We repair wooden pallets and sell them on. Before stacking, each one must be checked for missing boards and corner blocks. We need a pallet inspection frame that stands over our conveyor, built to order for our line.

1. Pallets are 1,100 long, 900 wide and 140 mm high, with deck boards running in the direction of travel. They travel lengthwise at 0.2 m/s, within 5 mm of the middle. Their underside is 655 mm above the floor. Between and below the conveyor's strands the room is free.
2. Check the top boards along one set of 14 lines and one of 6, and the bottom boards along two sets of 6. Lines are as little as 50 mm apart; their places come with the pallet drawing. It is enough to know which set found a fault. A board worn by 3 mm counts as present.
3. Check all four corner blocks while the pallet stands still. We can halt it twice, wherever you ask. A check may take 1.5 s at each halt. Whatever touches the blocks may later weigh 0.2 kg.
4. Other pallet kinds will follow. Provide two more stations for top boards, and let us move top check points without tools.
5. Everything, with hoses and leads, stays within 2,000 x 1,600 mm of floor and 1,100 mm of height. Mass is at most 160 kg, for our hoist. The floor is uneven by up to 10 mm.
6. We supply 24 V DC, air at 5 bar, and a separate control cabinet, reached by one plug-in cable.
7. After an emergency stop or power cut no drive may keep pushing, and a person must be able to move any moving piece by hand.
8. The hall is dry, with dust, splinters and loose wrap. We don't want to lubricate anything.
9. We expect two frames a year. Price matters moderately: a middle-range machine that an ordinary workshop can repair.

# The design

**1. What the pallet asks for**

The pallet occupies 655 to 795 mm above the floor and up to 455 mm from the middle, counting its 5 mm of wander. Except for the feelers, everything at rest must stay outside that. The working loads are small: falling feelers, and arms that press on a corner block. Position matters more than strength, because a worn board must still be told from a missing one.

**2. Feel the boards, and read each row with one beam**

An optical sensor on every line would need 32 sensors looking through dust, and 32 inputs. Instead, a free-hanging finger with a roller stands in each line, and one light beam runs along the row. It opens only when every finger has been pushed aside, so one missing board keeps it shut. The price is that the beam names the row, not the board, which the brief allows.

- Short fingers hang from shafts at 915 mm. The roller's lowest point is 915 − 105 − 25 = 785 mm, so a board lifts it by 10 mm and turns the finger 25°.
- Long fingers stand up from shafts at 455 mm. The roller's top is 455 + 190 + 25 = 670 mm, so a board presses it down by 15 mm and turns the finger 23°.
- Both overlaps are less than the roller's 25 mm radius, so a board's leading edge pushes the roller aside.

There are 20 short and 12 long fingers. Each runs between two set collars that fix its lane. The screw of an upper collar carries a 9 mm knob, since a plain one would need a key for every new lane. The knob is narrower than the collar and ends 30 mm from the shaft's axis, while the finger's weight begins at 33 mm, so a finger can swing right round beside it. A 16 mm knob would stand 2.7 mm in the finger's way. At 50 mm pitch 15 mm remains between neighbouring knobs. Where two rollers face each other at 50 mm pitch, 4 mm remains between their screw heads.

**3. Fingers that fall back and stay still**

A steel weight returns each finger to plumb. A round bearing would let it swing on and open the beam again. The nylon hook therefore sits on the shaft in a 60° vee, which doubles the friction. For a short finger of about 0.22 kg at a friction of 0.35, the drag is 2 × 0.35 × 2.2 N × 10 mm = 0.015 N m. The estimated return torque at 25° is 0.056 N m, so the finger can stick at most about 7° off plumb. Its beam opens at 11.5 to 15.5°. The shafts must stay dry, since oil would remove the damping.

A short finger lifts off without a tool: up 17 mm, then aside. A long one swings past the level and would slide off, so an M4 keeper screw closes its hook. A 12 mm rod beside each lower shaft limits the long fingers to between 8° back and 108° forward. It is springy and stops them without damping them.

**4. Shaft diameter from the error budget**

A lower beam opens after 7.8 of the roller's 15 mm, which leaves 7.2 mm. Levelling takes 3 and a worn board 3. A 20 mm shaft under about 63 N sags 5WL³/384EI = 0.9 mm over 1,216 mm: 6.9 in all. A 16 mm shaft would sag 1.8 mm and exceed the budget.

The shafts are chromed C45, ground to 19.9 mm so that the collars slide over the plating. Each lower shaft is located in its front bracket and runs through the rear one, which absorbs the width error of a welded frame.

**5. A frame of open angle**

Tube would hide the backs of its threads. Angle of 50 x 50 x 6 offers a 6 mm wall that can be tapped and reached from both sides. Its 12.4 m weigh 55 kg. Angle of 70 x 7 would add about 36 kg and break the mass limit.

The top ring, legs, middle rails and foot plates are welded. The lower rails, 75 x 8 flats, are screwed on outside. M16 levelling feet set the frame to the conveyor within 3 mm.

**6. Four arms for the corner blocks**

A cylinder working a 40 mm crank would need a 57 mm stroke and a swivel at each end. A vane actuator, 46 mm across and 60 mm long, sits directly under the arm's axis and turns 90° without linkage.

- Need: even if all 0.8 kg of moving mass sat at 109 mm, the inertia would be 0.0095 kg m². Reaching 180°/s in 0.1 s then takes 0.3 N m.
- Supply: 0.5 MPa × 36 × (19.5² − 5²)/2 = 3.2 N m, rated 2.8 N m after seal friction. The coupling carries 7 N m.
- Push on the block: at contact the pin lies 99 mm along the conveyor from the axis, so 2.8 N m / 0.099 m = 28 N.
- Bearings: the weight's tilting moment is at most 0.8 × 9.81 × 0.109 = 0.86 N m. Over 20 mm between two 6001 bearings that is 43 N each. The push acts at most 38 mm above the lower bearing and adds up to 28 × 38 / 20 = 53 N. Both stay off the actuator's own bushes.

An Oldham coupling takes up the errors of the two bent brackets. The pin meets a block at 53°, or 50 to 56° for a pallet 5 mm aside. Where the block is missing the arm runs on, and a reed switch closes from 59°. The guard may meet the deck at 62°, so that window is only 3° wide. A sensor on each arm looks at the pallet's side and tells a block from a jammed arm.

The pallet halts with its tail at x = 760 mm for the far arms and its nose at x = −560 mm for the near ones. The pins then touch about 40 mm in from the pallet's end.

**7. Air and wiring that let go**

One 5/3 valve with an exhausted middle position serves all four arms. When its current is cut, springs centre the spool and both sides of every vane vent. Throttles that act both ways keep the first stroke after venting slow. The arms at the unused end run their full stroke and so prove their switches.

Sensors plug into two twelve-way distributors. Two trunk cables lead to a junction box with one 26-pin connector. Each arm's lead bends in a free bow between two clips.

**8. Making two a year**

No piece justifies a mould or press tool.

- Rails, legs and tabs: sawn, drilled and tapped where needed, welded, painted.
- Lower rails: sawn flats, drilled, tapped and painted.
- Brackets, side plates, levers and arms: laser-cut S235, bent where needed, zinc-plated.
- Guards: laser-cut and bent stainless sheet.
- Fingers: PA6 plate, milled and drilled; rollers turned.
- Weights, posts, pins, spacers and spindles: turned steel.
- Bearing blocks: milled 6061.
- Bought: actuators, valve, air set, sensors, couplings, bearings, collars, knobs, feet, box and connectors.

**9. Assembly and service**

1. Weld and paint the frame; fit feet and lower rails.
2. Fit beam sensors and the clips under the middle rails.
3. Build each arm unit on the bench, screw it to its leg, then add the guard.
4. Fit the distributors.
5. Thread collars on the shafts, the upper ones with knobs glued to their screws, and fit shafts and brackets.
6. Hook on the fingers; put keeper screws in the long ones.
7. Mount air supply and junction box, lay leads and tubes, plug in the foot switch for setting up.

A damaged short finger is replaced by hand, a long one after removing one screw.

**10. Check against the brief**

- Pallet passage: met; the nearest fixed part, the actuator shelf, is 472 mm from the middle, 17 mm clear. The knock on the rollers at 0.2 m/s is to be tested.
- Check lines, 20 above and 12 below: met.
- Worn boards, below: 0.3 mm to spare by calculation, which the play in hook, shaft seat and roller nearly uses up; to be tested. The sensor slots can give about 2 mm more. Above, the beam needs up to 105(1 − cos 15.5°) = 3.8 of 10 mm, leaving 6.2 against 6; to be tested. For this it stands 10 mm upstream of the shaft: at 7 mm the outer lanes would open it only at 18°, after 5.1 mm, and miss by 1.1 mm. Its slots can add about 1 mm.
- Corner check in 1.5 s: 0.5 s each way at 180°/s; to be tested with the throttles set, as is the 3° window that reports a missing block.
- 0.2 kg tip: torque met, as even 1.0 kg at 109 mm takes 0.37 of 2.8 N m. The 0.06 J at the vane's end stop must still be checked against the actuator maker's limit.
- Two spare stations: met; shafts with collars and beams stand at x = −300 and 620 mm. Tool-free change above: met; a finger moves by hand to any of the collar pairs provided, five of them spare, and the knobs let a pair be set to a new lane without a key. Whether they hold a lane when tightened by hand is to be tested.
- Floor space: met, about 1,770 x 1,450 of 2,000 x 1,600 mm with hose and leads. Height: met, 1,000 of 1,100 mm.
- Mass: met. The pieces add up to about 145 of 160 kg.
- Uneven floor: met where it lies low, missed where it lies over 4 mm high, since only 35 − 8 − 23 = 4 mm remain between a foot's hexagon and its nut. The nut must move above the foot plate, which gives 12.
- Supplies and single cable: met; all runs on 24 V and 5 bar, and 25 cores share the 26-pin connector.
- Release after a stop: provided by the valve; to be tested.
- No lubrication: met for the fingers, which must run dry; the arms' bearings are listed only as 6001 and must be ordered sealed and greased for life (2RS). Dust on the sensors' lenses, and splinters or wrap caught in the feelers: to be tested.
- Price: not costed. Workshop repair: met, as worn pieces unhook or unscrew and are turned, milled or bought.

The main weakness is that the arms point upstream. A pallet moved against a swung arm drives it onto its stop and overloads the coupling. The conveyor may therefore run only while all four arms report parked, and that interlock must not be bridged. It belongs in the buyer's control cabinet, and his agreement isn't in yet.

design.py (build123d, millimetres) builds the pieces and their assembly, and ends with product, the parts list, where each made piece names the folder of its shop programs. Its other words: bodies: what moves as one, the first standing still; joins: how the copies of a body hold; joints: a tree, each at 0 in the pose drawn; stops: copies that meet at the end of a range; cables: drawn only; order: each copy with the way it comes from, and how far; show: about six seconds of the product at work; yearly: how many are made in a year; spec: the ratings, loads, sizes and flows of such a product; drives: what moves each axis; tools: tool points with their payload. Part 1 of 3:

FILE: design.py
"""Pallet inspection frame: four rows of gravity feelers and four air-driven sensor arms over a conveyor."""
from collections import defaultdict
from math import acos, asin, atan2, cos, degrees, hypot, radians, sin, sqrt, tan

from build123d import *


FRONT, REAR = -1, 1
SIDES = (FRONT, REAR)
ON, UNDER = (Align.CENTER, Align.CENTER, Align.MIN), (Align.CENTER, Align.CENTER, Align.MAX)

# Stock and screws
PLATE_T, SHELF_T, STRIP_T, SEAT_T, GUARD_T = 9.53, 6.35, 4.76, 3.04, 1.9
CLEAR = {3: 3.4, 4: 4.5, 5: 5.5, 6: 6.6}  # ISO 273 medium
PITCH = {3: 0.5, 4: 0.7, 5: 0.8, 6: 1, 16: 2}
G18, G14 = (9.728, 0.907), (13.157, 1.337)  # ISO 228 G1/8 and G1/4: diameter, pitch
LEAD_IN = 0.5

# The work: a pallet 1100 x 900 on the customer's conveyor, running along -X inside the line's guard
PALLET_W, PALLET_H, CONVEYOR_Z = 900, 140, 655  # the feet set the frame to the conveyor within 3

# Frame
LENGTH, WIDTH, HEIGHT = 1650, 1200, 1000
ANGLE, ANGLE_T = 50, 6
FOOT_Z, FOOT_PLATE_T, FOOT_INSET = 35, 16, 28
FOOT_THREAD, FOOT_PAD_D, FOOT_H = 16, 65, 180
LEG_Z = FOOT_Z + FOOT_PLATE_T
LEG_L = HEIGHT - ANGLE - LEG_Z
MID_Z, MID_L = 795, LENGTH - 2 * ANGLE
TAB_L, TAB_W = ANGLE - ANGLE_T, 25  # a welded tab carries the rail's flange into the leg, past the air tubes
LOW_Z, LOW_H, LOW_T = 382, 75, 8
LOW_SCREWS = [(x * (LENGTH - ANGLE) / 2, z * 20) for x in (-1, 1) for z in (-1, 1)]

# Shafts and their brackets
SHAFT_D, GROUND_D = 20, 19.9  # bar and bores; ground from end to end, the plated shaft passes an H8 collar by 0.08
UPPER_X, UPPER_Z = (-500, -300, 280, 620), 915
LOWER_X, LOWER_Z = (-600, 500), 455
BRACKET_W, BRACKET_NOSE, BRACKET_R = 72, 30, 25
UPPER_TAIL, LOWER_TAIL = HEIGHT - UPPER_Z, 94
UPPER_SCREWS = [(x * 18, z) for x in (-1, 1) for z in (44, 73)]
LOWER_SCREWS = [(x * 13, z) for x in (-1, 1) for z in (47, 81)]
BOSS_D, BOSS_L = 38, 22
BOSS_SEAT_D, BOSS_PRESS, BOSS_SPIGOT_L = 30, 0.06, 9  # seat bored H7
SOCKET_DEPTH, END_TAP_DEPTH = 4, 18  # the lower shaft's front seat and end screw
REAR_SPARE = 15  # its rear end runs through its bracket, and so takes up the welded frame's error in width
UPPER_SHAFT_L, LOWER_SPAN = WIDTH + 66, WIDTH + 2 * LOW_T
LOWER_SHAFT_L = SOCKET_DEPTH + LOWER_SPAN + REAR_SPARE
ROD_D, ROD_ARM, ROD_ANGLE = 12, 59, 40
ROD_L = LOWER_SPAN + 2
LEVER_HUB_R, LEVER_EYE_R, LEVER_EYE_D = 18, 14, ROD_D + 0.1
DOWEL_D, DOWEL_L, DOWEL_ARM = 5, 14, 22  # clocks each stop lever on its bracket
DOWEL_SEAT_D, DOWEL_HOLE_D, DOWEL_HOLE_DEPTH = DOWEL_D - 0.02, DOWEL_D + 0.2, 5.5  # tight in the lever, free in the bracket
COLLAR_D, COLLAR_W, COLLAR_GAP = 32, 10, 0.3
KNOB_D, KNOB_W, KNOB_SCREW_L = 9, 12, 20  # on an upper collar's set screw: narrower than the collar, and short of the finger's weight

# Feelers
FINGER_W, FINGER_T, SLOT_W, SLOT_R = 50, 15, 20.4, 5
LONG_ROLLER, LONG_WEIGHT, LONG_SLOT, LONG_TAPER = 190, 235, 42, 145
SHORT_ROLLER, SHORT_WEIGHT, SHORT_SLOT, SHORT_TAPER = 105, 52, 27, 65
TIP_R = 15
HOOK_R = SHAFT_D / 2  # the nylon hook runs dry on the shaft; it comes off only when lifted to its mouth and drawn aside
# Each finger hangs in a vee, which doubles the friction: its swing dies down before it can open its beam again
VEE_ANGLE, VEE_CROWN_R = 60, 8
# A long finger swings past the level, where it would slide off its shaft: a keeper screw under the shaft shuts its hook
KEEPER_D, KEEPER_L, KEEPER_DROP = 4, 30, 12.3
ROLLER_D, ROLLER_W, ROLLER_BORE = 50, 9, 8.2  # finger and roller leave 1 of the axle for the nylon to swell
WASHER_T = 1.6  # ISO 7089 M6
WEIGHT_D, WEIGHT_T = 38, 10
SLEEVE_L, SLEEVE_PLAY = FINGER_T + 0.15, 0.1  # each weight's steel spigot takes its screw's preload off the nylon
UPPER_SLEEVE_D, LOWER_SLEEVE_D, LOWER_WEIGHT_BORE = 9, 10, 6.4
LOWER_LANES = {LOWER_X[0]: (330, 140, 55, -50, -220, -275), LOWER_X[1]: (395, 295, 230, -200, -290, -340)}
UPPER_LANES = {x: tuple(side * y for side in SIDES for y in half)
               for x, half in zip(UPPER_X, ((25, 75, 180, 275, 350, 400, 450), (), (65, 300, 420), ()))}
SPARE_LANES = {UPPER_X[1]: (-240, -330), UPPER_X[3]: (275, 30, -275)}  # collar pairs for another kind of pallet
SPARE_COLLARS = {LOWER_X[0]: (402, 263, -126)}
BACK_SWING = ROD_ANGLE - degrees(asin((FINGER_W + ROD_D) / 2 / ROD_ARM))  # the head meets the stop rod
FULL_SWING = 2 * ROD_ANGLE - BACK_SWING - 180  # the tail meets it
LIFTED = degrees(acos((UPPER_Z - CONVEYOR_Z - PALLET_H - ROLLER_D / 2) / SHORT_ROLLER))  # an upper finger on a deck board
FOLDED = -degrees(acos((CONVEYOR_Z - LOWER_Z - ROLLER_D / 2) / LONG_ROLLER))  # a lower finger under one
SHOULDER_SCREW_D = 8  # ISO 7379 roller axle: shoulder diameter, h8
SHOULDER_SCREW_L = 25  # shoulder length, +0.25 / 0
SHOULDER_SCREW_M = 6  # thread, major diameter
SHOULDER_SCREW_PITCH = 1  # thread pitch
SHOULDER_SCREW_B = 11  # thread length below the shoulder, neck included
SHOULDER_SCREW_NECK = 4.58  # neck diameter between thread and shoulder
SHOULDER_SCREW_NECKW = 2.6  # neck length, without thread
SHOULDER_SCREW_RELIEF = 2  # grinding relief under the head, where the shoulder doesn't guide
SHOULDER_SCREW_HEAD = 13  # head diameter
SHOULDER_SCREW_K = 5.5  # head height
SHOULDER_SCREW_HEX = 4  # hexagon socket, across flats
SHOULDER_SCREW_SOCKET = 3.3  # socket depth

# Swing arm units
ARM_X, ARM_INSET = 620, 92
ARM_SWING = 90  # inward from parked along +X
SIDE_L, SIDE_H, SIDE_Z = 260, 140, 685
LEG_SCREWS = [(x, SIDE_Z + z * 56) for x in (14, 39) for z in (-1, 1)]  # from the frame's end, from the floor
SHELF_SCREWS = [(x * 27, z) for z in (624, 648) for x in (-1, 1)]  # from the arm's axis, from the floor
HEAD_SCREWS = [(x * 42, z) for z in (710, 734) for x in (-1, 1)]
SHELF_Z, SHELF_W, SHELF_DROP, SHELF_NOSE, SHELF_BEND_R = 668, 76, 53, 36, 10
POST_D, POST_L, POST_PITCH, POST_TAP_DEPTH = 8, 68, 50, 10
BLOCK_W, BLOCK_H, BLOCK_LIP, BLOCK_WAY_D = 64, 32, 4, 24
BLOCK_FLANGE_T, BLOCK_BOSS_D = 12, 38
BLOCK_Z = SHELF_Z + POST_L + BLOCK_FLANGE_T - BLOCK_H
HEAD_Z, HEAD_W, HEAD_DROP, HEAD_SHOULDER = BLOCK_Z + BLOCK_H + SHELF_T, 104, 53, 30
BEARING_BORE, BEARING_D, BEARING_W, BEARING_RING_D = 12, 28, 8, 17.1  # ISO 15 size 6001
SPACER_D, SPACER_BORE, SPACER_L = BEARING_D - 0.2, BEARING_BORE + 0.2, BLOCK_H - BLOCK_LIP - 2 * BEARING_W
BELLY_D, BELLY_L = BLOCK_WAY_D - 0.6, SPACER_L - 4  # centres the inner spacer in the outer one until the spindle comes
SPINDLE_L, SPINDLE_FLAT_L, SHOULDER_D, SHOULDER_L = 44, 11, 16, 8
CIRCLIP_T, CIRCLIP_GROOVE_D, CIRCLIP_GROOVE_W = 1, 11.5, 1.1  # DIN 471 12 x 1
CIRCLIP_BACK, CIRCLIP_LUG_H, CIRCLIP_LUG_W, CIRCLIP_HOLE_D, CIRCLIP_GAP = 1.8, 3.3, 3.4, 1.7, 3.3
FLANGE_D, FLANGE_T, FLANGE_PCD, PILOT_D, PILOT_L = 32, 6, 23, 10, 4
# The Oldham coupling takes 2 of offset and 3 degrees; a bend that is 0.5 degrees out moves the spindle by 0.8
COUPLING_D, COUPLING_HUB_L, COUPLING_DISC_T, TONGUE_W, TONGUE_H = 30, 10, 9.5, 8, 4
FLAT_DEPTH, SPACER_EDGE, PILOT_PLAY = 1, 0.3, 0.05
COUNTERSINK_D, HEAD_HOLE_D = 9, 5  # ISO 10642 M4; wide holes take up the two bends
ACTUATOR_D, ACTUATOR_L, ACTUATOR_PCD, ACTUATOR_PILOT_D = 46, 60, 38, 20
ACTUATOR_FLANGE_D, ACTUATOR_FLANGE_T = 50, 18
BARREL_THREAD, BARREL_TOP = 44, -14  # the barrel screws into the flange
ACTUATOR_SHAFT_D, ACTUATOR_SHAFT_L, SWITCH_CAP_D, SWITCH_CAP_L = 10, 32, 38, 14
CHAMBER_R, CHAMBER_L, VANE_ANGLE = 19.5, 36, 20  # 3.2 N m at 5 bar, less the seals' friction
PORT_OUT, PORTS = 26, [(-8, -27), (8, -40)]  # across the case, from its mounting face
ARM_Z = BLOCK_Z + BLOCK_H + SHOULDER_L + FLANGE_T
# The arm is cranked, so that it parks under the middle rail, above the side plate. Its sizes run along +X and outboard from its axis.
ARM_HEEL, ARM_TOE, ARM_CRANK, ARM_W, ARM_NECK = -28, 72, 82, 24, 12
ARM_SENSOR = (1, 71)
# The feeler pin meets a corner block after 53 degrees (50 to 56 for a pallet 5 aside). Where the block is missing the arm runs on,
# to 62 at least before its guard meets the deck, and the second reed switch, closed from 59 degrees, reports it
FEELER, FEELER_D, FEELER_L, FEELER_TAP_DEPTH = (96, 52), 24, 34, 14
FEELER_SWING = degrees(atan2(FEELER[1], FEELER[0]) + asin(((WIDTH - PALLET_W - FEELER_D) / 2 - ARM_INSET) / hypot(*FEELER)))
GUARD_Y, GUARD_FOOT_L, GUARD_FOOT_W, GUARD_WEB = 22, 26, 18, 10
GUARD_L, GUARD_W, GUARD_ANGLE = 36, 6, 45
GUARD_SCREWS = [(-6, 12), (-20, 12)]  # from the guard's toe

# Sensors and wiring
SENSOR_L, SENSOR_W, SENSOR_T, SENSOR_BOOT, SENSOR_PITCH = 50, 16, 11, 10, 25.4
SENSOR_TAIL, LENS_D = 20, 8  # the lead's place, from the middle of the two holes; the lens
SEAT_W, SEAT_DROP, SEAT_REACH, SEAT_OUT = 36, 26, 32, 24
SEAT_SCREWS, SEAT_TRIM = [(-9, -19), (9, -19)], 3  # slots trim the switching angle by 2.5 degrees each way
UPPER_SEAT_Z, LOWER_SEAT_Z = 843, 371
SLIT_W = 2  # the mask on both lenses of a beam
UPPER_SEAT_X, LOWER_SEAT_X = 10, -5  # the upper beams open by 15.5 degrees, early enough for a worn board
HUB_X, HUB_Z, HUB_L, HUB_W, HUB_T = -50, 362, 240, 30, 20  # twelve-way distributor
HUB_PORTS, HUB_SCREWS = [17 * (k - 5.5) for k in range(12)], (-112, 112)
PLUG_L = 28
SADDLE_X, TUBE_SADDLES = (-330, 250), (-440, 0, 440)
TRUNK_Z, TRUNK_SADDLES = 395, (-720, -420)
LEAD_D, SWITCH_LEAD_D, TRUNK_D = 4, 3, 8
TUBE_Y, TUBE_X = WIDTH / 2 - 34, LENGTH / 2 - 22  # the tubes' lines under the middle rails and under the far cross rail
CLIP_W, CLIP_T, CLIP_HOLE_D, CLIP_REACH = 10, 1.2, 4.4, 8  # nylon P-clip; from the edge of what it holds to its screw
CLIP_SPACER_L, CLIP_WASHER_T = 10, 0.8  # ISO 7089 M4
# An arm's lead is clipped on the arm and under the middle rail, and bends in a free bow between them; from the arm's axis
ARM_CLIP, RAIL_CLIP, LEAD_BOW, LEAD_BOW_ANGLE = (0, 17), (-100, 70), (-70, -20), 160
TUBE_CLIP_X, TUBE_CLIP_D = 65, 8  # holds the two tubes up where an arm swings under them; from its axis
TUBE_CLIP_ENDS = {FRONT: (-1, 1), REAR: (1,)}

# Air supply
AIR_X, AIR_Z, AIR_OUT, AIR_PITCH = 608, 594, 24, 55
AIR_HALF_W, AIR_HALF_H, AIR_BOSS_D = 21, 16, 20
AIR_HEAD_D, AIR_TEE_D, AIR_TEE_H, AIR_TEE_OUT = 33, 18, 26, 13
AIR_SCREWS = [(AIR_X - AIR_PITCH / 2, AIR_Z + z * 32) for z in (-1, 1)]
GAUGE_D, GAUGE_NECK, GAUGE_L, BEZEL_L, BEZEL_LAP = 42, 12, 35, 4, 3
SOLENOID_VALVE_D = 9.728  # thread of supply and outlets, G1/8, major diameter
SOLENOID_VALVE_DE = 9.728  # thread of the exhausts, G1/8, major diameter
SOLENOID_VALVE_DEEP = 8  # thread depth
SOLENOID_VALVE_BODY = 80  # length of the metal body
SOLENOID_VALVE_TALL = 27  # the body, from port face to port face
SOLENOID_VALVE_W = 18  # thickness
SOLENOID_VALVE_OUTLETS = [-9.5, 9.5]  # outlets A and B along x
SOLENOID_VALVE_SUPPLY = 0  # supply P along x
SOLENOID_VALVE_EXHAUSTS = [-16, 16]  # exhausts R and S along x
SOLENOID_VALVE_PILOT = 12  # length of the pilot block by the coil
SOLENOID_VALVE_COVER = 12  # length of the block at the other end
SOLENOID_VALVE_COIL = 26  # coil, length and height
SOLENOID_VALVE_COILS = [1, -1]  # coils: 1 at +x, -1 at -x
SOLENOID_VALVE_HOLE = 3.3  # mounting hole
SOLENOID_VALVE_HX = 8  # mounting holes, each side of the middle
SOLENOID_VALVE_HY = -9.0  # mounting holes, from the spool's axis towards the outlets; negative towards the supply
PUSH_IN_ELBOW_TUBE = 6  # tube outside diameter
PUSH_IN_ELBOW_D = 9.73  # thread diameter, major
PUSH_IN_ELBOW_PITCH = 0.907  # thread pitch
PUSH_IN_ELBOW_LT = 6  # thread length
PUSH_IN_ELBOW_HEX = 13  # width across flats
PUSH_IN_ELBOW_HEX_H = 5  # height of the hexagon
PUSH_IN_ELBOW_BODY = 12.8  # body diameter
PUSH_IN_ELBOW_AXIS_H = 14.0  # height of the tube's axis over the seat
PUSH_IN_ELBOW_REACH = 21  # from the thread's axis to the collar's end
PUSH_IN_ELBOW_COLLAR = 2.5  # height of the release collar over the body
PUSH_IN_ELBOW_INSERT = 17  # depth that the tube goes in, from the collar's end
PUSH_IN_ELBOW_ORIFICE = 4.2  # narrowest bore
VALVE_X, VALVE_Z = 655, 575
VALVE_HOLES = [(x * SOLENOID_VALVE_HX, SOLENOID_VALVE_HY) for x in (-1, 1)]
VALVE_SCREWS = [(VALVE_X + x, VALVE_Z - y) for x, y in VALVE_HOLES]
HANGER_X, HANGER_Z = (568, 705), (555, 635)
THROTTLE_RISE, THROTTLE_REACH, TUBE_D = 12, 18.5, 4
OUTLET_L, STEM_D, STEM_L, BRANCH_L, BRANCH_PITCH = 16, 6, 15, 26, 9  # a branch plugs into the fitting of each outlet
NIPPLE_L, BOWL_THREAD = 78, 28
WHEEL_D, WHEEL_T, WHEEL_Z, WHEEL_SQUARE = 34, 6, 26, 7
HOSE_D, HOSE_END = 8, Vector(740, -690, 7)  # where the works' air line couples on

# Junction box: a bought die-cast enclosure, bolted inside the near front leg behind the side plate
BOX_L, BOX_W, BOX_H, BOX_LID_H, BOX_WALL, BOX_CORNER = 125, 80, 45, 12, 3, 5
BOX_X, BOX_Z, BOX_POST = 79, 676, (13, 20)  # from the frame's end, from the floor; a corner post
BOX_SCREWS, BOX_SEAT = [(x * 56.5, y * 26) for x in (-1, 1) for y in (-1, 1)], 7.5
LID_SCREWS, LID_SEAT = [(x * 56.5, y * 34) for x in (-1, 1) for y in (-1, 1)], 8
CARRIER_SCREWS, CARRIER_WINDOW = [(x, y * 13) for x in (-57, -39) for y in (-1, 1)], (70, 50)
BOX_ENTRY_Z, GLAND_PLAY = 24, 0.3
GLANDS, GLAND_D = {FRONT: (-30, -1), REAR: (-36, 1)}, 16  # for each trunk: along the box, lower or upper wall
CONNECTOR_ENTRY, CONNECTOR_D = (16, -1), 25
RAIL_L, RAIL_W, RAIL_H, RAIL_Z, RAIL_SCREWS = 116, 15, 5.5, 9, [(-54, 0), (54, 0)]  # IEC 60715 TH 15
TERMINALS, TERMINAL_PITCH, TERMINAL_L, TERMINAL_H = 25, 3.5, 34, 28
END_CLAMP_W, END_CLAMP_H, RAIL_T = 6, 16, 1
END_CLAMPS = [x * (TERMINALS * TERMINAL_PITCH + END_CLAMP_W) / 2 for x in (-1, 1)]

# Foot switch for setting up: a case with a slanting treadle at its side
PEDAL_PLACE = Location((588, 144, 0), (0, 0, -40))
PEDAL_CASE_W, PEDAL_CASE_L, PEDAL_CASE_H, SOLE_T = 86, 56, 70, 3
TREADLE_W, TREADLE_REACH, TREADLE_TOE_H, TREADLE_LIFT, TREADLE_GAP = 36, 122, 48, 16, 1
TREADLE_SQUARE, TREADLE_SHAFT_Z, PEDAL_LEAD_Z = 10, 45, 14


# ---------------------------------------------------------------- features that several pieces share

def facing(origin, z_dir, x_dir=None):
    return Plane(origin, x_dir=x_dir, z_dir=z_dir).location


def drill(points, way, d, depth):
    """Plain holes from each point along way; threads stand at their major diameter."""
    with Locations(*[facing(p, way) for p in points]):
        Cylinder(d / 2, depth, align=ON, mode=Mode.SUBTRACT)


def pierce(points, d):
    with Locations(*points):
        Circle(d / 2, mode=Mode.SUBTRACT)


def rims(part, d, *heights):
    return [e for e in part.edges().filter_by(GeomType.CIRCLE)
            if abs(e.radius - d / 2) < 1e-4 and any(abs(e.arc_center.Z - z) < 1e-4 for z in heights)]


def hexagon(flats, z=0):
    with BuildSketch(Plane.XY.offset(z)) as outline:
        RegularPolygon(flats / 2, 6, major_radius=False)
    return outline.sketch


def bolt_circle(d, start=0, y=0):
    return [(d / 2 * cos(radians(start + a)), y + d / 2 * sin(radians(start + a))) for a in range(0, 360, 90)]


def post_holes(y=0):
    return bolt_circle(POST_PITCH * sqrt(2), 45, y)


def clip_screw(d):
    """From the axis of what a P-clip holds to its screw."""
    return d / 2 + CLIP_REACH


def pear(y0, r0, y1, r1):
    """Two circles on the Y axis, joined by their tangents."""
    s = (r0 - r1) / (y1 - y0)
    c, way = sqrt(1 - s * s), 1 if y1 > y0 else -1
    with BuildSketch() as outline:
        with BuildLine():
            a = ThreePointArc((r0 * c, y0 + r0 * s), (0, y0 - way * r0), (-r0 * c, y0 + r0 * s))
            b = ThreePointArc((-r1 * c, y1 + r1 * s), (0, y1 + way * r1), (r1 * c, y1 + r1 * s))
            Line(a @ 1, b @ 0)
            Line(b @ 1, a @ 0)
        make_face()
    return outline.sketch


def angle_section(plane):
    """Rolled angle without its root and toe radii."""
    with BuildSketch(plane) as section:
        Rectangle(ANGLE, ANGLE_T, align=Align.MIN)
        Rectangle(ANGLE_T, ANGLE, align=Align.MIN)
    return section.sketch


def bent_section(plane, t, r, drop, reach):
    """Sheet bent square at an inner radius of r: the outer corner at the origin, one leg down and one out."""
    with BuildSketch(plane) as section:
        Polygon((0, 0), (0, -drop), (t, -drop), (t, -t), (reach, -t), (reach, 0), align=None)
        fillet(section.vertices().sort_by_distance((t, -t))[0], r)
        fillet(section.vertices().sort_by_distance((0, 0))[0], r + t)
    return section.sketch


def sector(r, middle, angle, z):
    with BuildSketch(Plane.XY.offset(z)) as outline:
        with BuildLine():
            arc = CenterArc((0, 0), r, middle - angle / 2, angle)
            Polyline(arc @ 1, (0, 0), arc @ 0)
        make_face()
    return outline.sketch


# ---------------------------------------------------------------- frame
# Each table lists (points, way, diameter, tapped).

def leg_holes(left):
    points = [(x, 0, z - LEG_Z) if left else (0, x, z - LEG_Z)
              for x, z in LEG_SCREWS + [(ANGLE / 2, LOW_Z + z) for _, z in LOW_SCREWS[:2]]]
    carrier = [([(BOX_X + x, 0, BOX_Z + z - LEG_Z) for x, z in CARRIER_SCREWS], (0, 1, 0), 4, True)] if left else []
    return [(points, (0, 1, 0) if left else (1, 0, 0), 6, True), *carrier]


def top_rail_holes(side):
    return [([(-side * (x + u), UPPER_TAIL - v, 0) for x in UPPER_X for u, v in UPPER_SCREWS], (0, 0, 1), 6, True)]


def middle_rail_holes(side):
    clips = [(end * ARM_X + RAIL_CLIP[0] + clip_screw(LEAD_D), ARM_INSET - RAIL_CLIP[1]) for end in (-1, 1)]
    clips += [(end * ARM_X + TUBE_CLIP_X, WIDTH / 2 - TUBE_Y - clip_screw(TUBE_CLIP_D)) for end in TUBE_CLIP_ENDS[side]]
    return [([(-side * (x + UPPER_SEAT_X + u), 0, UPPER_SEAT_Z + v - MID_Z) for x in UPPER_X for u, v in SEAT_SCREWS], (0, 1, 0), 4, True),
            ([(-side * x, y, 0) for x, y in clips], (0, 0, 1), 4, True)]


def lower_rail_holes():
    brackets = [(x + u, LOWER_Z - v - LOW_Z) for x in LOWER_X for u, v in LOWER_SCREWS]
    seats = [(x + LOWER_SEAT_X + u, LOWER_SEAT_Z + v - LOW_Z) for x in LOWER_X for u, v in SEAT_SCREWS]
    hub = [(HUB_X + u, HUB_Z - LOW_Z) for u in HUB_SCREWS]
    return [([(x, -LOW_T / 2, z) for x, z in points], (0, 1, 0), d, tapped)
            for points, d, tapped in ((LOW_SCREWS, CLEAR[6], False), (brackets, 6, True), (seats + hub, 4, True))]


def make_leg(left):
    with BuildPart() as leg:
        extrude(angle_section(Plane.XY), LEG_L)
        for points, way, d, _ in leg_holes(left):
            drill(points, way, d, ANGLE_T)
    return leg.part


def make_left_leg():
    return make_leg(True)


def make_right_leg():
    return make_leg(False)


def make_mitred_rail(length, holes=()):
    with BuildPart() as rail:
        extrude(angle_section(Plane.YZ), length / 2, both=True)
        for end in (-1, 1):
            split(bisect_by=Plane((end * length / 2, 0, 0), z_dir=(end, 0, 1)), keep=Keep.BOTTOM)
        for points, way, d, _ in holes:
            drill(points, way, d, ANGLE_T)
    return rail.part


def make_front_top_rail():
    return make_mitred_rail(LENGTH, top_rail_holes(FRONT))


def make_rear_top_rail():
    return make_mitred_rail(LENGTH, top_rail_holes(REAR))


def make_cross_rail():
    return make_mitred_rail(WIDTH)


def make_middle_rail(side):
    with BuildPart() as rail:
        extrude(angle_section(Plane.YZ), MID_L / 2, both=True)
        for points, way, d, _ in middle_rail_holes(side):
            drill(points, way, d, ANGLE_T)
    return rail.part


def make_front_middle_rail():
    return make_middle_rail(FRONT)


def make_rear_middle_rail():
    return make_middle_rail(REAR)


def make_rail_tab():
    with BuildPart() as tab:
        Box(TAB_L, TAB_W, ANGLE_T)
    return tab.part


def make_foot_plate():
    with BuildPart() as plate:
        with BuildSketch():
            Rectangle(ANGLE, ANGLE, align=Align.MIN)
            pierce([(FOOT_INSET, FOOT_INSET)], FOOT_THREAD)
        extrude(amount=FOOT_PLATE_T)
    return plate.part


def make_lower_rail():
    with BuildPart() as rail:
        Box(LENGTH, LOW_T, LOW_H)
        for points, way, d, _ in lower_rail_holes():
            drill(points, way, d, LOW_T)
    return rail.part


# ---------------------------------------------------------------- shafts and brackets

def bracket_outline(tail, screws):
    with BuildSketch() as outline:
        with Locations((0, -BRACKET_NOSE)):
            Rectangle(BRACKET_W, BRACKET_NOSE + tail, align=(Align.CENTER, Align.MIN))
        fillet(outline.vertices().group_by(Axis.Y)[0], BRACKET_R)
        fillet(outline.vertices().group_by(Axis.Y)[-1], 2)
        pierce(screws, CLEAR[6])
    return outline.sketch


def make_upper_bracket():
    with BuildPart() as bracket:
        extrude(bracket_outline(UPPER_TAIL, UPPER_SCREWS), PLATE_T)
        Hole(BOSS_SEAT_D / 2)
    return bracket.part


def dowel_point(side):
    """In a lower bracket, whose Y points down and whose Z points inboard."""
    return (-side * DOWEL_ARM * sin(radians(ROD_ANGLE)), -DOWEL_ARM * cos(radians(ROD_ANGLE)))


def make_lower_bracket():
    with BuildPart() as bracket:
        extrude(bracket_outline(LOWER_TAIL, LOWER_SCREWS), PLATE_T)
        with Locations((0, 0, PLATE_T)):
            CounterBoreHole(CLEAR[6] / 2, SHAFT_D / 2, SOCKET_DEPTH)
        chamfer(rims(bracket, SHAFT_D, PLATE_T), LEAD_IN)
        drill([(*dowel_point(FRONT), PLATE_T)], (0, 0, -1), DOWEL_HOLE_D, DOWEL_HOLE_DEPTH)
    return bracket.part


def make_rear_lower_bracket():
    with BuildPart() as bracket:
        extrude(bracket_outline(LOWER_TAIL, LOWER_SCREWS), PLATE_T)
        Hole(SHAFT_D / 2)
        chamfer(rims(bracket, SHAFT_D, PLATE_T), LEAD_IN)
        drill([(*dowel_point(REAR), PLATE_T)], (0, 0, -1), DOWEL_HOLE_D, PLATE_T)
        drill([(0, -BRACKET_NOSE, PLATE_T / 2)], (0, 1, 0), 5, BRACKET_NOSE)
    return bracket.part


def make_bracket_boss():
    with BuildPart() as boss:
        Cylinder(BOSS_D / 2, BOSS_L, align=UNDER)
        Cylinder((BOSS_SEAT_D + BOSS_PRESS) / 2, BOSS_SPIGOT_L, align=ON)
        Hole(SHAFT_D / 2)
        chamfer(boss.edges().group_by(Axis.Z)[0] + boss.edges().group_by(Axis.Z)[-1], LEAD_IN)
        drill([(BOSS_D / 2, 0, -BOSS_L / 2)], (-1, 0, 0), 6, BOSS_D / 2)
    return boss.part


def make_shaft(length, tapped):
    with BuildPart() as shaft:
        Cylinder(GROUND_D / 2, length)
        chamfer(shaft.edges().filter_by(GeomType.CIRCLE), LEAD_IN)
        if tapped:
            drill([(0, 0, length / 2)], (0, 0, -1), 6, END_TAP_DEPTH)
    return shaft.part


def make_upper_shaft():
    return make_shaft(UPPER_SHAFT_L, False)


def make_lower_shaft():
    return make_shaft(LOWER_SHAFT_L, True)


def make_stop_rod():
    with BuildPart() as rod:
        Cylinder(ROD_D / 2, ROD_L)
        chamfer(rod.edges().filter_by(GeomType.CIRCLE), LEAD_IN)
    return rod.part


def make_stop_lever():
    with BuildPart() as lever:
        extrude(pear(0, LEVER_HUB_R, ROD_ARM, LEVER_EYE_R), PLATE_T, dir=(0, 0, 1))
        Hole(SHAFT_D / 2)
        with Locations((0, ROD_ARM)):
            Hole(LEVER_EYE_D / 2)
        with Locations((0, DOWEL_ARM)):
            Hole(DOWEL_SEAT_D / 2)
        drill([(-LEVER_HUB_R, 0, PLATE_T / 2)], (1, 0, 0), 5, LEVER_HUB_R)
        drill([(0, ROD_ARM + LEVER_EYE_R, PLATE_T / 2)], (0, -1, 0), 5, LEVER_EYE_R)
    return lever.part


# ---------------------------------------------------------------- feelers

def hook_slot(depth):
    """From the +X edge in to the middle, and up to a vee seat."""
    flank = sin(radians(VEE_ANGLE / 2))
    top = (HOOK_R - SLOT_W / 2) / flank
    with BuildSketch() as slot:
        add(pear(top, SLOT_W / 2, (HOOK_R - VEE_CROWN_R) / flank, VEE_CROWN_R))
        with Locations((-SLOT_W / 2, -depth)):
            Rectangle(SLOT_W, depth + top, align=Align.MIN)
            Rectangle(FINGER_W, SLOT_W, align=Align.MIN)
        fillet(slot.vertices().sort_by_distance((-SLOT_W / 2, -depth))[0], SLOT_R)
    return slot.sketch


def finger_outline(butt, taper, tip):
    with BuildSketch() as outline:
        with Locations((0, (butt + taper) / 2)):
            SlotCenterToCenter(abs(taper - butt), FINGER_W, rotation=90)
        add(pear(taper, FINGER_W / 2, tip, TIP_R))
    return outline.sketch


def make_long_finger():
    with BuildPart() as finger:
        with BuildSketch():
            add(finger_outline(-LONG_WEIGHT, LONG_TAPER, LONG_ROLLER))
            add(hook_slot(LONG_SLOT), mode=Mode.SUBTRACT)
            pierce([(0, LONG_ROLLER)], SHOULDER_SCREW_D)
            pierce([(0, -LONG_WEIGHT)], LOWER_SLEEVE_D)
        extrude(amount=FINGER_T / 2, both=True)
        with Locations(facing((FINGER_W / 2, -KEEPER_DROP, 0), (1, 0, 0))):
            CounterSinkHole(KEEPER_D / 2, COUNTERSINK_D / 2, FINGER_W / 2, 90)
    return finger.part


def make_short_finger():
    with BuildPart() as finger:
        with BuildSketch():
            add(finger_outline(0, -SHORT_TAPER, -SHORT_ROLLER))
            add(hook_slot(SHORT_SLOT), mode=Mode.SUBTRACT)
            pierce([(0, -SHORT_ROLLER)], SHOULDER_SCREW_D)
            pierce([(0, -SHORT_WEIGHT)], UPPER_SLEEVE_D)
        extrude(amount=FINGER_T / 2, both=True)
    return finger.part


def make_ring(d, bore, width, edge=LEAD_IN):
    with BuildPart() as ring:
        Cylinder(d / 2, width, align=ON)
        chamfer(ring.edges().filter_by(GeomType.CIRCLE), edge)
        Hole(bore / 2)
    return ring.part


def make_roller():
    return make_ring(ROLLER_D, ROLLER_BORE, ROLLER_W)


def make_weight(sleeve, bore):
    with BuildPart() as weight:
        Cylinder(WEIGHT_D / 2, WEIGHT_T, align=ON)
        Cylinder((sleeve - SLEEVE_PLAY) / 2, SLEEVE_L, align=UNDER)
        chamfer(rims(weight, WEIGHT_D, 0, WEIGHT_T) + rims(weight, sleeve - SLEEVE_PLAY, -SLEEVE_L), LEAD_IN)
        Hole(bore / 2)
    return weight.part


def make_upper_weight():
    return make_weight(UPPER_SLEEVE_D, 6)


def make_lower_weight():
    return make_weight(LOWER_SLEEVE_D, LOWER_WEIGHT_BORE)


# ---------------------------------------------------------------- swing arm unit

def side_plate_holes():
    return LEG_SCREWS + [(LENGTH / 2 - ARM_X + x, z) for x, z in SHELF_SCREWS + HEAD_SCREWS]


def make_side_plate():
    with BuildPart() as plate:
        with BuildSketch():
            RectangleRounded(SIDE_L, SIDE_H, 2, align=(Align.MIN, Align.CENTER))
            pierce([(x, z - SIDE_Z) for x, z in side_plate_holes()], CLEAR[6])
        extrude(amount=PLATE_T)
    return plate.part


def shelf_plan(back=0):
    with BuildSketch() as plan:
        with Locations((0, back)):
            Rectangle(SHELF_W, ARM_INSET + SHELF_NOSE - back, align=(Align.CENTER, Align.MIN))
        fillet(plan.vertices().group_by(Axis.Y)[-1], 10)
        pierce([(0, ARM_INSET)], ACTUATOR_PILOT_D + 0.3)
        pierce(bolt_circle(ACTUATOR_PCD, 0, ARM_INSET), CLEAR[5])
    return plan.sketch


def make_actuator_shelf():
    with BuildPart() as shelf:
        extrude(bent_section(Plane.YZ, SHELF_T, SHELF_BEND_R, SHELF_DROP, ARM_INSET + SHELF_NOSE), SHELF_W / 2, both=True)
        extrude(shelf_plan(), SHELF_DROP, both=True, mode=Mode.INTERSECT)
        with Locations(*[facing((x, y, -SHELF_T), (0, 0, -1)) for x, y in post_holes(ARM_INSET)]):
            CounterSinkHole(CLEAR[4] / 2, COUNTERSINK_D / 2, SHELF_T, 90)
        drill([(x, 0, z - SHELF_Z) for x, z in SHELF_SCREWS], (0, 1, 0), 6, SHELF_T)
    return shelf.part


def head_plan(back=0):
    half = [(HEAD_W / 2, back), (HEAD_W / 2, HEAD_SHOULDER), (BLOCK_W / 2 + 2, ARM_INSET - BLOCK_W / 2), (BLOCK_W / 2 + 2, ARM_INSET + BLOCK_W / 2 + 2)]
    with BuildSketch() as plan:
        Polygon(*half, *[(-x, y) for x, y in reversed(half)], align=None)
        fillet([v for v in plan.vertices() if v.Y > back + 1], 6)
        pierce([(0, ARM_INSET)], BLOCK_WAY_D)
        pierce(post_holes(ARM_INSET), HEAD_HOLE_D)
    return plan.sketch


def make_head_bracket():
    with BuildPart() as head:
        extrude(bent_section(Plane.YZ, SHELF_T, SHELF_BEND_R, HEAD_DROP, ARM_INSET + BLOCK_W), HEAD_W / 2, both=True)
        extrude(head_plan(), HEAD_DROP, both=True, mode=Mode.INTERSECT)
        drill([(x, 0, z - HEAD_Z) for x, z in HEAD_SCREWS], (0, 1, 0), 6, SHELF_T)
    return head.part


def make_post():
    with BuildPart() as post:
        Cylinder(POST_D / 2, POST_L, align=ON)
        chamfer(post.edges().filter_by(GeomType.CIRCLE), LEAD_IN)
        drill([(0, 0, 0)], (0, 0, 1), 4, POST_TAP_DEPTH)
        drill([(0, 0, POST_L)], (0, 0, -1), 4, POST_TAP_DEPTH)
    return post.part


def make_bearing_block():
    with BuildPart() as block:
        with BuildSketch(Plane.XY.offset(BLOCK_H)):
            RectangleRounded(BLOCK_W, BLOCK_W, 4)
            pierce(post_holes(), CLEAR[4])
        extrude(amount=-BLOCK_FLANGE_T)
        Cylinder(BLOCK_BOSS_D / 2, BLOCK_H, align=ON)
        with Locations((0, 0, BLOCK_H)):
            CounterBoreHole(BLOCK_WAY_D / 2, BEARING_D / 2, BLOCK_H - BLOCK_LIP)  # 28 H7
        chamfer(rims(block, BEARING_D, BLOCK_H), LEAD_IN)
    return block.part


def make_outer_spacer():
    return make_ring(SPACER_D, BLOCK_WAY_D, SPACER_L, SPACER_EDGE)


def make_inner_spacer():
    with BuildPart() as spacer:
        Cylinder(SHOULDER_D / 2, SPACER_L, align=ON)
        with Locations((0, 0, SPACER_L / 2)):
            Cylinder(BELLY_D / 2, BELLY_L)
        Hole(SPACER_BORE / 2)
        chamfer(rims(spacer, SHOULDER_D, 0, SPACER_L), SPACER_EDGE)
        chamfer(rims(spacer, SPACER_BORE, 0, SPACER_L) + rims(spacer, BELLY_D, (SPACER_L - BELLY_L) / 2, (SPACER_L + BELLY_L) / 2), LEAD_IN)
    return spacer.part


def make_spindle():
    with BuildPart() as spindle:
        Cylinder(BEARING_BORE / 2, SPINDLE_L, align=UNDER)
        Cylinder(SHOULDER_D / 2, SHOULDER_L, align=ON)
        with Locations((0, 0, SHOULDER_L)):
            Cylinder(FLANGE_D / 2, FLANGE_T, align=ON)
            Cylinder((PILOT_D - PILOT_PLAY) / 2, FLANGE_T + PILOT_L, align=ON)
        chamfer(spindle.edges().group_by(Axis.Z)[0] + spindle.edges().group_by(Axis.Z)[-1], LEAD_IN)
        drill([(x, y, SHOULDER_L) for x, y in bolt_circle(FLANGE_PCD, 45)], (0, 0, 1), 4, FLANGE_T)
        with Locations((BEARING_BORE / 2, 0, -SPINDLE_L)):
            Box(2 * FLAT_DEPTH, BEARING_BORE, SPINDLE_FLAT_L, align=ON, mode=Mode.SUBTRACT)
        with BuildSketch(Plane.XY.offset(BLOCK_LIP - BLOCK_H)):
            Circle(BEARING_BORE)
            Circle(CIRCLIP_GROOVE_D / 2, mode=Mode.SUBTRACT)
        extrude(amount=-CIRCLIP_GROOVE_W, mode=Mode.SUBTRACT)
    return spindle.part


def arm_taps():
    return [(ARM_SENSOR[0] + x * SENSOR_PITCH / 2, ARM_SENSOR[1]) for x in (-1, 1)] + [(ARM_TOE + x, GUARD_Y + y) for x, y in GUARD_SCREWS]


def arm_clip_tap():
    return [(ARM_CLIP[0] + clip_screw(LEAD_D), ARM_CLIP[1])]


def make_arm():
    """Y is outboard; the front units take the same arm, turned over."""
    with BuildPart() as arm:
        with BuildSketch() as plan:
            Polygon((0, -ARM_NECK), (ARM_TOE, GUARD_Y - 2), (FEELER[0] + FEELER_D / 2 + 1, FEELER[1]), (ARM_TOE, ARM_CRANK), (ARM_HEEL, ARM_CRANK),
                    (ARM_HEEL, ARM_CRANK - ARM_W), (ARM_TOE / 2, ARM_CRANK - ARM_W), (-ARM_NECK, 0), align=None)
            Circle(FLANGE_D / 2 + 2)
            fillet(plan.vertices(), 8)
            pierce([(0, 0)], PILOT_D)
            pierce(bolt_circle(FLANGE_PCD, 45), CLEAR[4])
            pierce([FEELER], CLEAR[6])
            pierce(arm_taps(), 3)
            pierce(arm_clip_tap(), 4)
        extrude(amount=STRIP_T)
    return arm.part


def make_feeler_pin():
    with BuildPart() as pin:
        Cylinder(FEELER_D / 2, FEELER_L, align=UNDER)
        chamfer(pin.edges().filter_by(GeomType.CIRCLE), LEAD_IN)
        drill([(0, 0, 0)], (0, 0, -1), 6, FEELER_TAP_DEPTH)
    return pin.part


def guard_blade(root):
    """From the height root upward: a low web, and a strip that leans back from its toe."""
    with BuildSketch() as blade:
        with Locations((0, root)):
            Rectangle(GUARD_FOOT_L, GUARD_WEB - root, align=(Align.MAX, Align.MIN))
        with Locations(Location((0, GUARD_WEB), 180 - GUARD_ANGLE)):
            Rectangle(GUARD_L, GUARD_W, align=Align.MIN)
        fillet([v for v in blade.vertices() if v.Y > root + 1], 2)
    return blade.sketch


def make_guard(side):
    """Runs ahead of the sensor in the swing, and turns loose wrap and splinters aside. About its toe; the foot lies outboard."""
    with BuildPart() as guard:
        extrude(bent_section(Plane((0, 0, 0), x_dir=(0, 1, 0), z_dir=(-1, 0, 0)), GUARD_T, GUARD_T, 2.5 * GUARD_T, GUARD_FOOT_W), GUARD_FOOT_L, dir=(-1, 0, 0))
        extrude(Plane.XZ * guard_blade(2 * GUARD_T), GUARD_T, dir=(0, 1, 0))
        drill([(x, y, 0) for x, y in GUARD_SCREWS], (0, 0, 1), CLEAR[3], GUARD_T)
        if side == FRONT:
            mirror(about=Plane.XZ, mode=Mode.REPLACE)
    return guard.part


def make_front_guard():
    return make_guard(FRONT)


def make_rear_guard():
    return make_guard(REAR)


# ---------------------------------------------------------------- sensor seats, air hanger, box carrier

def make_sensor_bracket():
    with BuildPart() as seat:
        extrude(bent_section(Plane.YZ, SEAT_T, SEAT_T, SEAT_DROP, SEAT_REACH), SEAT_W / 2, both=True)
        with BuildSketch(Plane.XZ):
            with Locations(*SEAT_SCREWS):
                SlotCenterToCenter(2 * SEAT_TRIM, CLEAR[4])
        extrude(amount=-SEAT_T, mode=Mode.SUBTRACT)
        drill([(x * SENSOR_PITCH / 2, SEAT_OUT, 0) for x in (-1, 1)], (0, 0, -1), 3, SEAT_T)
    return seat.part


def make_air_hanger():
    """About the arm's axis and the air set's port height."""
    with BuildPart() as hanger:
        with BuildSketch():
            with Locations((-ARM_X, -AIR_Z)):
                with Locations((HANGER_X[0], HANGER_Z[0])):
                    RectangleRounded(HANGER_X[1] - HANGER_X[0], HANGER_Z[1] - HANGER_Z[0], 5, align=Align.MIN)
                pierce([(ARM_X + x, z) for x, z in SHELF_SCREWS[:2]], CLEAR[6])
                pierce(AIR_SCREWS, 4)
                pierce(VALVE_SCREWS, 3)
        extrude(amount=SHELF_T)
    return hanger.part


def make_box_carrier():
    with BuildPart() as carrier:
        with BuildSketch():
            RectangleRounded(BOX_L, BOX_W, BOX_CORNER)
            with Locations((10, 0)):
                RectangleRounded(*CARRIER_WINDOW, BOX_CORNER, mode=Mode.SUBTRACT)
            pierce(BOX_SCREWS, 4)
        extrude(amount=STRIP_T)
        with Locations(*[(x, y, STRIP_T) for x, y in CARRIER_SCREWS]):
            CounterSinkHole(CLEAR[4] / 2, COUNTERSINK_D / 2, STRIP_T, 90)
    return carrier.part


# ---------------------------------------------------------------- bought parts

def make_screw(standard, d, length):
    cap_d, key = {3: (5.5, 2.5), 4: (7, 3), 5: (8.5, 4), 6: (10, 5)}[d]
    with BuildPart() as screw:
        Cylinder(d / 2, length, align=UNDER)
        chamfer(screw.edges().group_by(Axis.Z)[0], 0.1 * d)
        if standard == "ISO4762":
            Cylinder(cap_d / 2, d, align=ON)
            chamfer(screw.edges().group_by(Axis.Z)[-1], 0.1 * d)
            extrude(hexagon(key, d), -0.55 * d, mode=Mode.SUBTRACT)
        elif standard == "ISO7380":
            Cylinder({3: 5.7, 4: 7.6, 6: 10.5}[d] / 2, 0.55 * d, align=ON)
            fillet(screw.edges().group_by(Axis.Z)[-1], 0.45 * d)
            extrude(hexagon(2 * d / 3, 0.55 * d), -0.35 * d, mode=Mode.SUBTRACT)
        elif standard == "ISO10642":
            Cone(d / 2, 1.12 * d, 0.62 * d, align=UNDER)
            extrude(hexagon(2.5), -0.4 * d, mode=Mode.SUBTRACT)
        else:
            extrude(hexagon(d / 2), -2.3, mode=Mode.SUBTRACT)
    return screw.part


def make_nut(d, flats, height):
    with BuildPart() as nut:
        extrude(hexagon(flats), height)
        Hole(d / 2)
    return nut.part


def make_sleeve(d, bore, length):
    with BuildPart() as sleeve:
        Cylinder(d / 2, length, align=ON)
        Hole(bore / 2)
    return sleeve.part


def make_lock_nut():
    with BuildPart() as nut:
        extrude(hexagon(10), 5.2)
        Cylinder(4.7, 7, align=ON)
        chamfer(nut.edges().group_by(Axis.Z)[-1], 0.7)
        Hole(3)
    return nut.part


def make_dowel():
    with BuildPart() as dowel:
        Cylinder(DOWEL_D / 2, DOWEL_L, align=ON)
        chamfer(dowel.edges().filter_by(GeomType.CIRCLE), LEAD_IN)
    return dowel.part


def make_circlip():
    inner, across = CIRCLIP_GROOVE_D / 2, (CIRCLIP_GAP + CIRCLIP_LUG_W) / 2
    down = sqrt((inner + CIRCLIP_LUG_H - CIRCLIP_HOLE_D) ** 2 - across ** 2)
    with BuildPart() as ring:
        with BuildSketch() as flat:
            with Locations((0, 0.2 * CIRCLIP_BACK)):
                Circle(inner + 0.8 * CIRCLIP_BACK)  # off centre: the ring thins towards its lugs
            with Locations((-across, -0.6 * inner), (across, -0.6 * inner)):
                Rectangle(CIRCLIP_LUG_W, inner + CIRCLIP_LUG_H, align=(Align.CENTER, Align.MAX))
            Circle(inner + CIRCLIP_LUG_H, mode=Mode.INTERSECT)
            Circle(inner, mode=Mode.SUBTRACT)
            Rectangle(CIRCLIP_GAP, inner + 2 * CIRCLIP_LUG_H, align=(Align.CENTER, Align.MAX), mode=Mode.SUBTRACT)
            fillet(flat.vertices(), 0.15 * CIRCLIP_BACK)
            pierce([(-across, -down), (across, -down)], CIRCLIP_HOLE_D)
        extrude(amount=CIRCLIP_T)
    return ring.part


def make_coupling_hub(bore, turn):
    """The shaft ends at z = 0, where the tongue begins; the set screw comes from +X."""
    with BuildPart() as hub:
        Cylinder(COUPLING_D / 2, COUPLING_HUB_L, align=UNDER)
        with BuildSketch():
            Circle(COUPLING_D / 2)
            Rectangle(2 * COUPLING_D, TONGUE_W, rotation=turn, mode=Mode.INTERSECT)
        extrude(amount=TONGUE_H)
        chamfer(hub.edges().group_by(Axis.Z)[-1].filter_by(GeomType.LINE), LEAD_IN)
        Hole(bore / 2)
        chamfer(rims(hub, bore, -COUPLING_HUB_L), LEAD_IN)
        drill([(COUPLING_D / 2, 0, -COUPLING_HUB_L / 2)], (-1, 0, 0), 5, COUPLING_D / 2)
    return hub.part


def make_coupling_disc():
    with BuildPart() as disc:
        Cylinder(COUPLING_D / 2, COUPLING_DISC_T, align=ON)
        with Locations(Location(), Location((0, 0, COUPLING_DISC_T), (0, 0, 90))):
            Box(2 * COUPLING_D, TONGUE_W, 2 * TONGUE_H + 0.2, mode=Mode.SUBTRACT)
    return disc.part


def make_shoulder_screw_screw():
    down = (Align.CENTER, Align.CENTER, Align.MAX)
    with BuildPart() as screw:
        with Locations((0, 0, SHOULDER_SCREW_L + SHOULDER_SCREW_K)):
            Cylinder(SHOULDER_SCREW_HEAD / 2, SHOULDER_SCREW_K, align=down)
        chamfer(screw.edges().group_by(Axis.Z)[-1], 0.04 * SHOULDER_SCREW_HEAD)
        with BuildSketch(Plane.XY.offset(SHOULDER_SCREW_L + SHOULDER_SCREW_K)):
            RegularPolygon(SHOULDER_SCREW_HEX / 2, 6, major_radius=False)
        extrude(amount=-SHOULDER_SCREW_SOCKET, mode=Mode.SUBTRACT)
        with Locations((0, 0, SHOULDER_SCREW_L)):
            Cylinder(0.47 * SHOULDER_SCREW_D, SHOULDER_SCREW_RELIEF, align=down)
        with Locations((0, 0, SHOULDER_SCREW_L - SHOULDER_SCREW_RELIEF)):
            Cylinder(SHOULDER_SCREW_D / 2, SHOULDER_SCREW_L - SHOULDER_SCREW_RELIEF, align=down)  # the ground shoulder
        chamfer(screw.edges().group_by(Axis.Z)[0], 0.03 * SHOULDER_SCREW_D)
        Cylinder(SHOULDER_SCREW_NECK / 2, SHOULDER_SCREW_NECKW, align=down)
        with Locations((0, 0, -SHOULDER_SCREW_NECKW)):
            Cylinder(SHOULDER_SCREW_M / 2, SHOULDER_SCREW_B - SHOULDER_SCREW_NECKW, align=down)  # the thread, at its major diameter
        chamfer(screw.edges().group_by(Axis.Z)[0], 0.6 * SHOULDER_SCREW_PITCH)
    return screw.part


def make_set_collar():
    with BuildPart() as collar:
        Cylinder(COLLAR_D / 2, COLLAR_W)
        chamfer(collar.edges().filter_by(GeomType.CIRCLE), LEAD_IN)
        Hole(SHAFT_D / 2)  # H8
        drill([(COLLAR_D / 2, 0, 0)], (-1, 0, 0), 6, COLLAR_D / 2)
    return collar.part


def make_levelling_foot():
    with BuildPart() as foot:
        with BuildSketch(Plane.XZ):
            Polygon((0, 0), (FOOT_PAD_D / 2, 0), (FOOT_PAD_D / 2, 3), (15, 13), (0, 13), align=None)
        revolve(axis=Axis.Z)
        extrude(hexagon(24, 13), 10)
        Cylinder(FOOT_THREAD / 2, FOOT_H, align=ON)
        chamfer(foot.edges().group_by(Axis.Z)[-1], 1.2)
    return foot.part

def make_actuator_flange():
    """Front cover of the single-vane air actuator; the mounting face is z = 0."""
    with BuildPart() as flange:
        Cylinder(ACTUATOR_FLANGE_D / 2, ACTUATOR_FLANGE_T, align=UNDER)
        Cylinder(ACTUATOR_PILOT_D / 2, 4, align=ON)
        chamfer(rims(flange, ACTUATOR_FLANGE_D, 0, -ACTUATOR_FLANGE_T) + rims(flange, ACTUATOR_PILOT_D, 4), LEAD_IN)
        Hole(ACTUATOR_SHAFT_D / 2)
        drill([(x, y, 0) for x, y in bolt_circle(ACTUATOR_PCD)], (0, 0, -1), 5, 12)
        drill([(0, 0, BARREL_TOP)], (0, 0, -1), BARREL_THREAD, ACTUATOR_FLANGE_T)
    return flange.part


def make_actuator_case():
    """Its barrel, whose ports look along +X, and the cap over the reed switches."""
    with BuildPart() as case:
        with Locations((0, 0, -ACTUATOR_L)):
            Cylinder(ACTUATOR_D / 2, ACTUATOR_L - ACTUATOR_FLANGE_T, align=ON)
            Cylinder(BARREL_THREAD / 2, ACTUATOR_L + BARREL_TOP, align=ON)
        chamfer(rims(case, ACTUATOR_D, -ACTUATOR_L), 2)
        ports = [(PORT_OUT, y, z) for y, z in PORTS]
        with Locations(*[facing(p, (-1, 0, 0)) for p in ports]):
            Cylinder(5.5, 10, align=ON)
        extrude(sector(CHAMBER_R, 180, ARM_SWING + VANE_ANGLE, BARREL_TOP), CHAMBER_L, dir=(0, 0, -1), mode=Mode.SUBTRACT)
        drill([(0, 0, 0)], (0, 0, -1), ACTUATOR_SHAFT_D, ACTUATOR_L)
        drill(ports, (-1, 0, 0), 5, 7)
        drill(ports, (-1, 0, 0), 2, PORT_OUT + CHAMBER_R / 2)
        with Locations((0, 0, -ACTUATOR_L)):
            Cylinder(SWITCH_CAP_D / 2, SWITCH_CAP_L, align=UNDER)
            Cylinder(15, SWITCH_CAP_L - 3, align=UNDER, mode=Mode.SUBTRACT)
        fillet(case.edges().group_by(Axis.Z)[0], 3)
    return case.part


def make_actuator_vane():
    with BuildPart() as vane:
        with Locations((0, 0, -ACTUATOR_L - 10)):
            Cylinder((ACTUATOR_SHAFT_D - 0.04) / 2, ACTUATOR_L + 10 + ACTUATOR_SHAFT_L, align=ON)
        chamfer(vane.edges().filter_by(GeomType.CIRCLE), LEAD_IN)
        extrude(sector(CHAMBER_R - 0.1, 180 - ARM_SWING / 2, VANE_ANGLE, BARREL_TOP - CHAMBER_L / 2), CHAMBER_L / 2 - 0.1, both=True)
        with Locations((ACTUATOR_SHAFT_D / 2, 0, ACTUATOR_SHAFT_L)):
            Box(2 * FLAT_DEPTH, ACTUATOR_SHAFT_D, 15, align=UNDER, mode=Mode.SUBTRACT)
        with Locations((-6, 0, -ACTUATOR_L - 6)):
            Box(14, 5, 5)  # magnet lever for the reed switches
    return vane.part


def make_sensor(beam=False):
    """Flat photoelectric sensor about its two holes. A beam sensor looks along +Y and its lead leaves along +X; an arm's looks along +X, and its lead leaves along -Y."""
    with BuildPart() as sensor:
        with Locations((SENSOR_TAIL - SENSOR_L / 2 if beam else 0, 0)):
            Box(SENSOR_L, SENSOR_W, SENSOR_T)
        fillet(sensor.edges().filter_by(Axis.Z), 2)
        chamfer(sensor.edges().group_by(Axis.Z)[0] + sensor.edges().group_by(Axis.Z)[-1], 1)
        with Locations(facing((SENSOR_TAIL, 0, 0), (1, 0, 0)) if beam else facing((-SENSOR_PITCH / 2, -SENSOR_W / 2, 0), (0, -1, 0))):
            Cone(3.5, 2.5, SENSOR_BOOT, align=ON)
        if beam:
            with Locations((0, SENSOR_W / 2, 0)):
                Box(SLIT_W, 2, LENS_D, mode=Mode.SUBTRACT)
        else:
            drill([(SENSOR_L / 2, 0, 0)], (-1, 0, 0), LENS_D, 1)
        with GridLocations(SENSOR_PITCH, 0, 2, 1):
            Hole(CLEAR[3] / 2)
    return sensor.part


def make_distributor():
    with BuildPart() as hub:
        with BuildSketch():
            RectangleRounded(HUB_L, HUB_W, 5)
            pierce([(x, 0) for x in HUB_SCREWS], CLEAR[4])
        extrude(amount=HUB_T)
        drill([(x, 0, HUB_T) for x in HUB_PORTS], (0, 0, -1), 8, 8)  # IEC 61076-2-104 M8 sockets
    return hub.part


def make_sensor_plug():
    with BuildPart() as plug:
        with BuildSketch(Plane.XZ):
            Polygon((0, -6), (4, -6), (4, 0), (5, 0), (5, 7), (4.5, 7), (4.5, 20), (3, PLUG_L), (0, PLUG_L), align=None)
        revolve(axis=Axis.Z)
    return plug.part


def make_port_cap():
    with BuildPart() as cap:
        Cylinder(4, 6, align=UNDER)
        Cylinder(5.5, 5, align=ON)
        chamfer(cap.edges().group_by(Axis.Z)[-1], LEAD_IN)
    return cap.part


def make_cable_saddle():
    with BuildPart() as saddle:
        Box(25, 30, 2, align=ON)
        with BuildSketch(Plane.YZ):
            with Locations((0, 9)):
                RectangleRounded(25, 17, 3)
                RectangleRounded(22, 14, 1.5, mode=Mode.SUBTRACT)
        extrude(amount=3, both=True)
    return saddle.part


def make_p_clip(d):
    """What it holds runs along Y; the screw lies at +X."""
    r, end = d / 2 + CLIP_T, clip_screw(d) + CLIP_W / 2
    with BuildPart() as clip:
        with BuildSketch(Plane.XZ):
            Rectangle(end, 2 * CLIP_T, align=Align.MIN)
            with Locations((0, r)):
                Circle(r)
                Circle(d / 2, mode=Mode.SUBTRACT)
        extrude(amount=CLIP_W / 2, both=True)
        fillet(clip.edges().filter_by(Axis.Z).group_by(Axis.X)[-1], 4)
        drill([(clip_screw(d), 0, 0)], (0, 0, 1), CLIP_HOLE_D, 2 * CLIP_T)
    return clip.part


def make_throttle_elbow():
    with BuildPart() as elbow:
        Cylinder(2.5, 4, align=UNDER)
        extrude(hexagon(8), 4)
        with Locations((0, 0, 4)):
            Cylinder(5.2, THROTTLE_RISE + 2, align=ON)
            Cylinder(2.5, THROTTLE_RISE + 9, align=ON)  # needle
        with Locations(facing((0, 0, THROTTLE_RISE), (1, 0, 0))):
            Cylinder(5, THROTTLE_REACH - 2, align=ON)
            Cylinder(4, THROTTLE_REACH, align=ON)
        drill([(THROTTLE_REACH, 0, THROTTLE_RISE)], (-1, 0, 0), TUBE_D + 0.2, THROTTLE_REACH + 1.5)
        drill([(0, 0, -4)], (0, 0, 1), 2.5, 4 + THROTTLE_RISE)
    return elbow.part


def make_outlet_fitting():
    """Round, and tightened by a 4 mm key through its mouth."""
    with BuildPart() as fitting:
        Cylinder(G18[0] / 2, 6, align=UNDER)
        Cylinder(6.5, OUTLET_L - 2, align=ON)
        Cylinder(5, OUTLET_L, align=ON)  # release collar
        drill([(0, 0, OUTLET_L)], (0, 0, -1), STEM_D - 0.04, STEM_L)
        extrude(hexagon(4, -6), OUTLET_L, mode=Mode.SUBTRACT)
    return fitting.part


def make_branch_fitting():
    with BuildPart() as branch:
        with Locations((0, 0, -STEM_L)):
            Cylinder(STEM_D / 2, STEM_L + 3, align=ON)
        with BuildSketch(Plane.XY.offset(3)):
            RectangleRounded(17.6, 17.6, 4.3)
        extrude(amount=BRANCH_L - 3)
        drill([(x, y, BRANCH_L) for x, y in bolt_circle(BRANCH_PITCH * sqrt(2), 45)], (0, 0, -1), TUBE_D + 0.2, 20)
        drill([(0, 0, -STEM_L)], (0, 0, 1), 4, STEM_L + 6)
        drill([(0, 0, 5)], (0, 0, 1), 13, 4)
    return branch.part


def make_silencer():
    with BuildPart() as silencer:
        Cylinder(G18[0] / 2, 6, align=UNDER)
        Cylinder(6, 5, align=ON)
        chamfer(silencer.edges().group_by(Axis.Z)[-1], LEAD_IN)
        extrude(hexagon(5, 5), -3, mode=Mode.SUBTRACT)
        drill([(0, 0, -6)], (0, 0, 1), 5, 6.5)
    return silencer.part
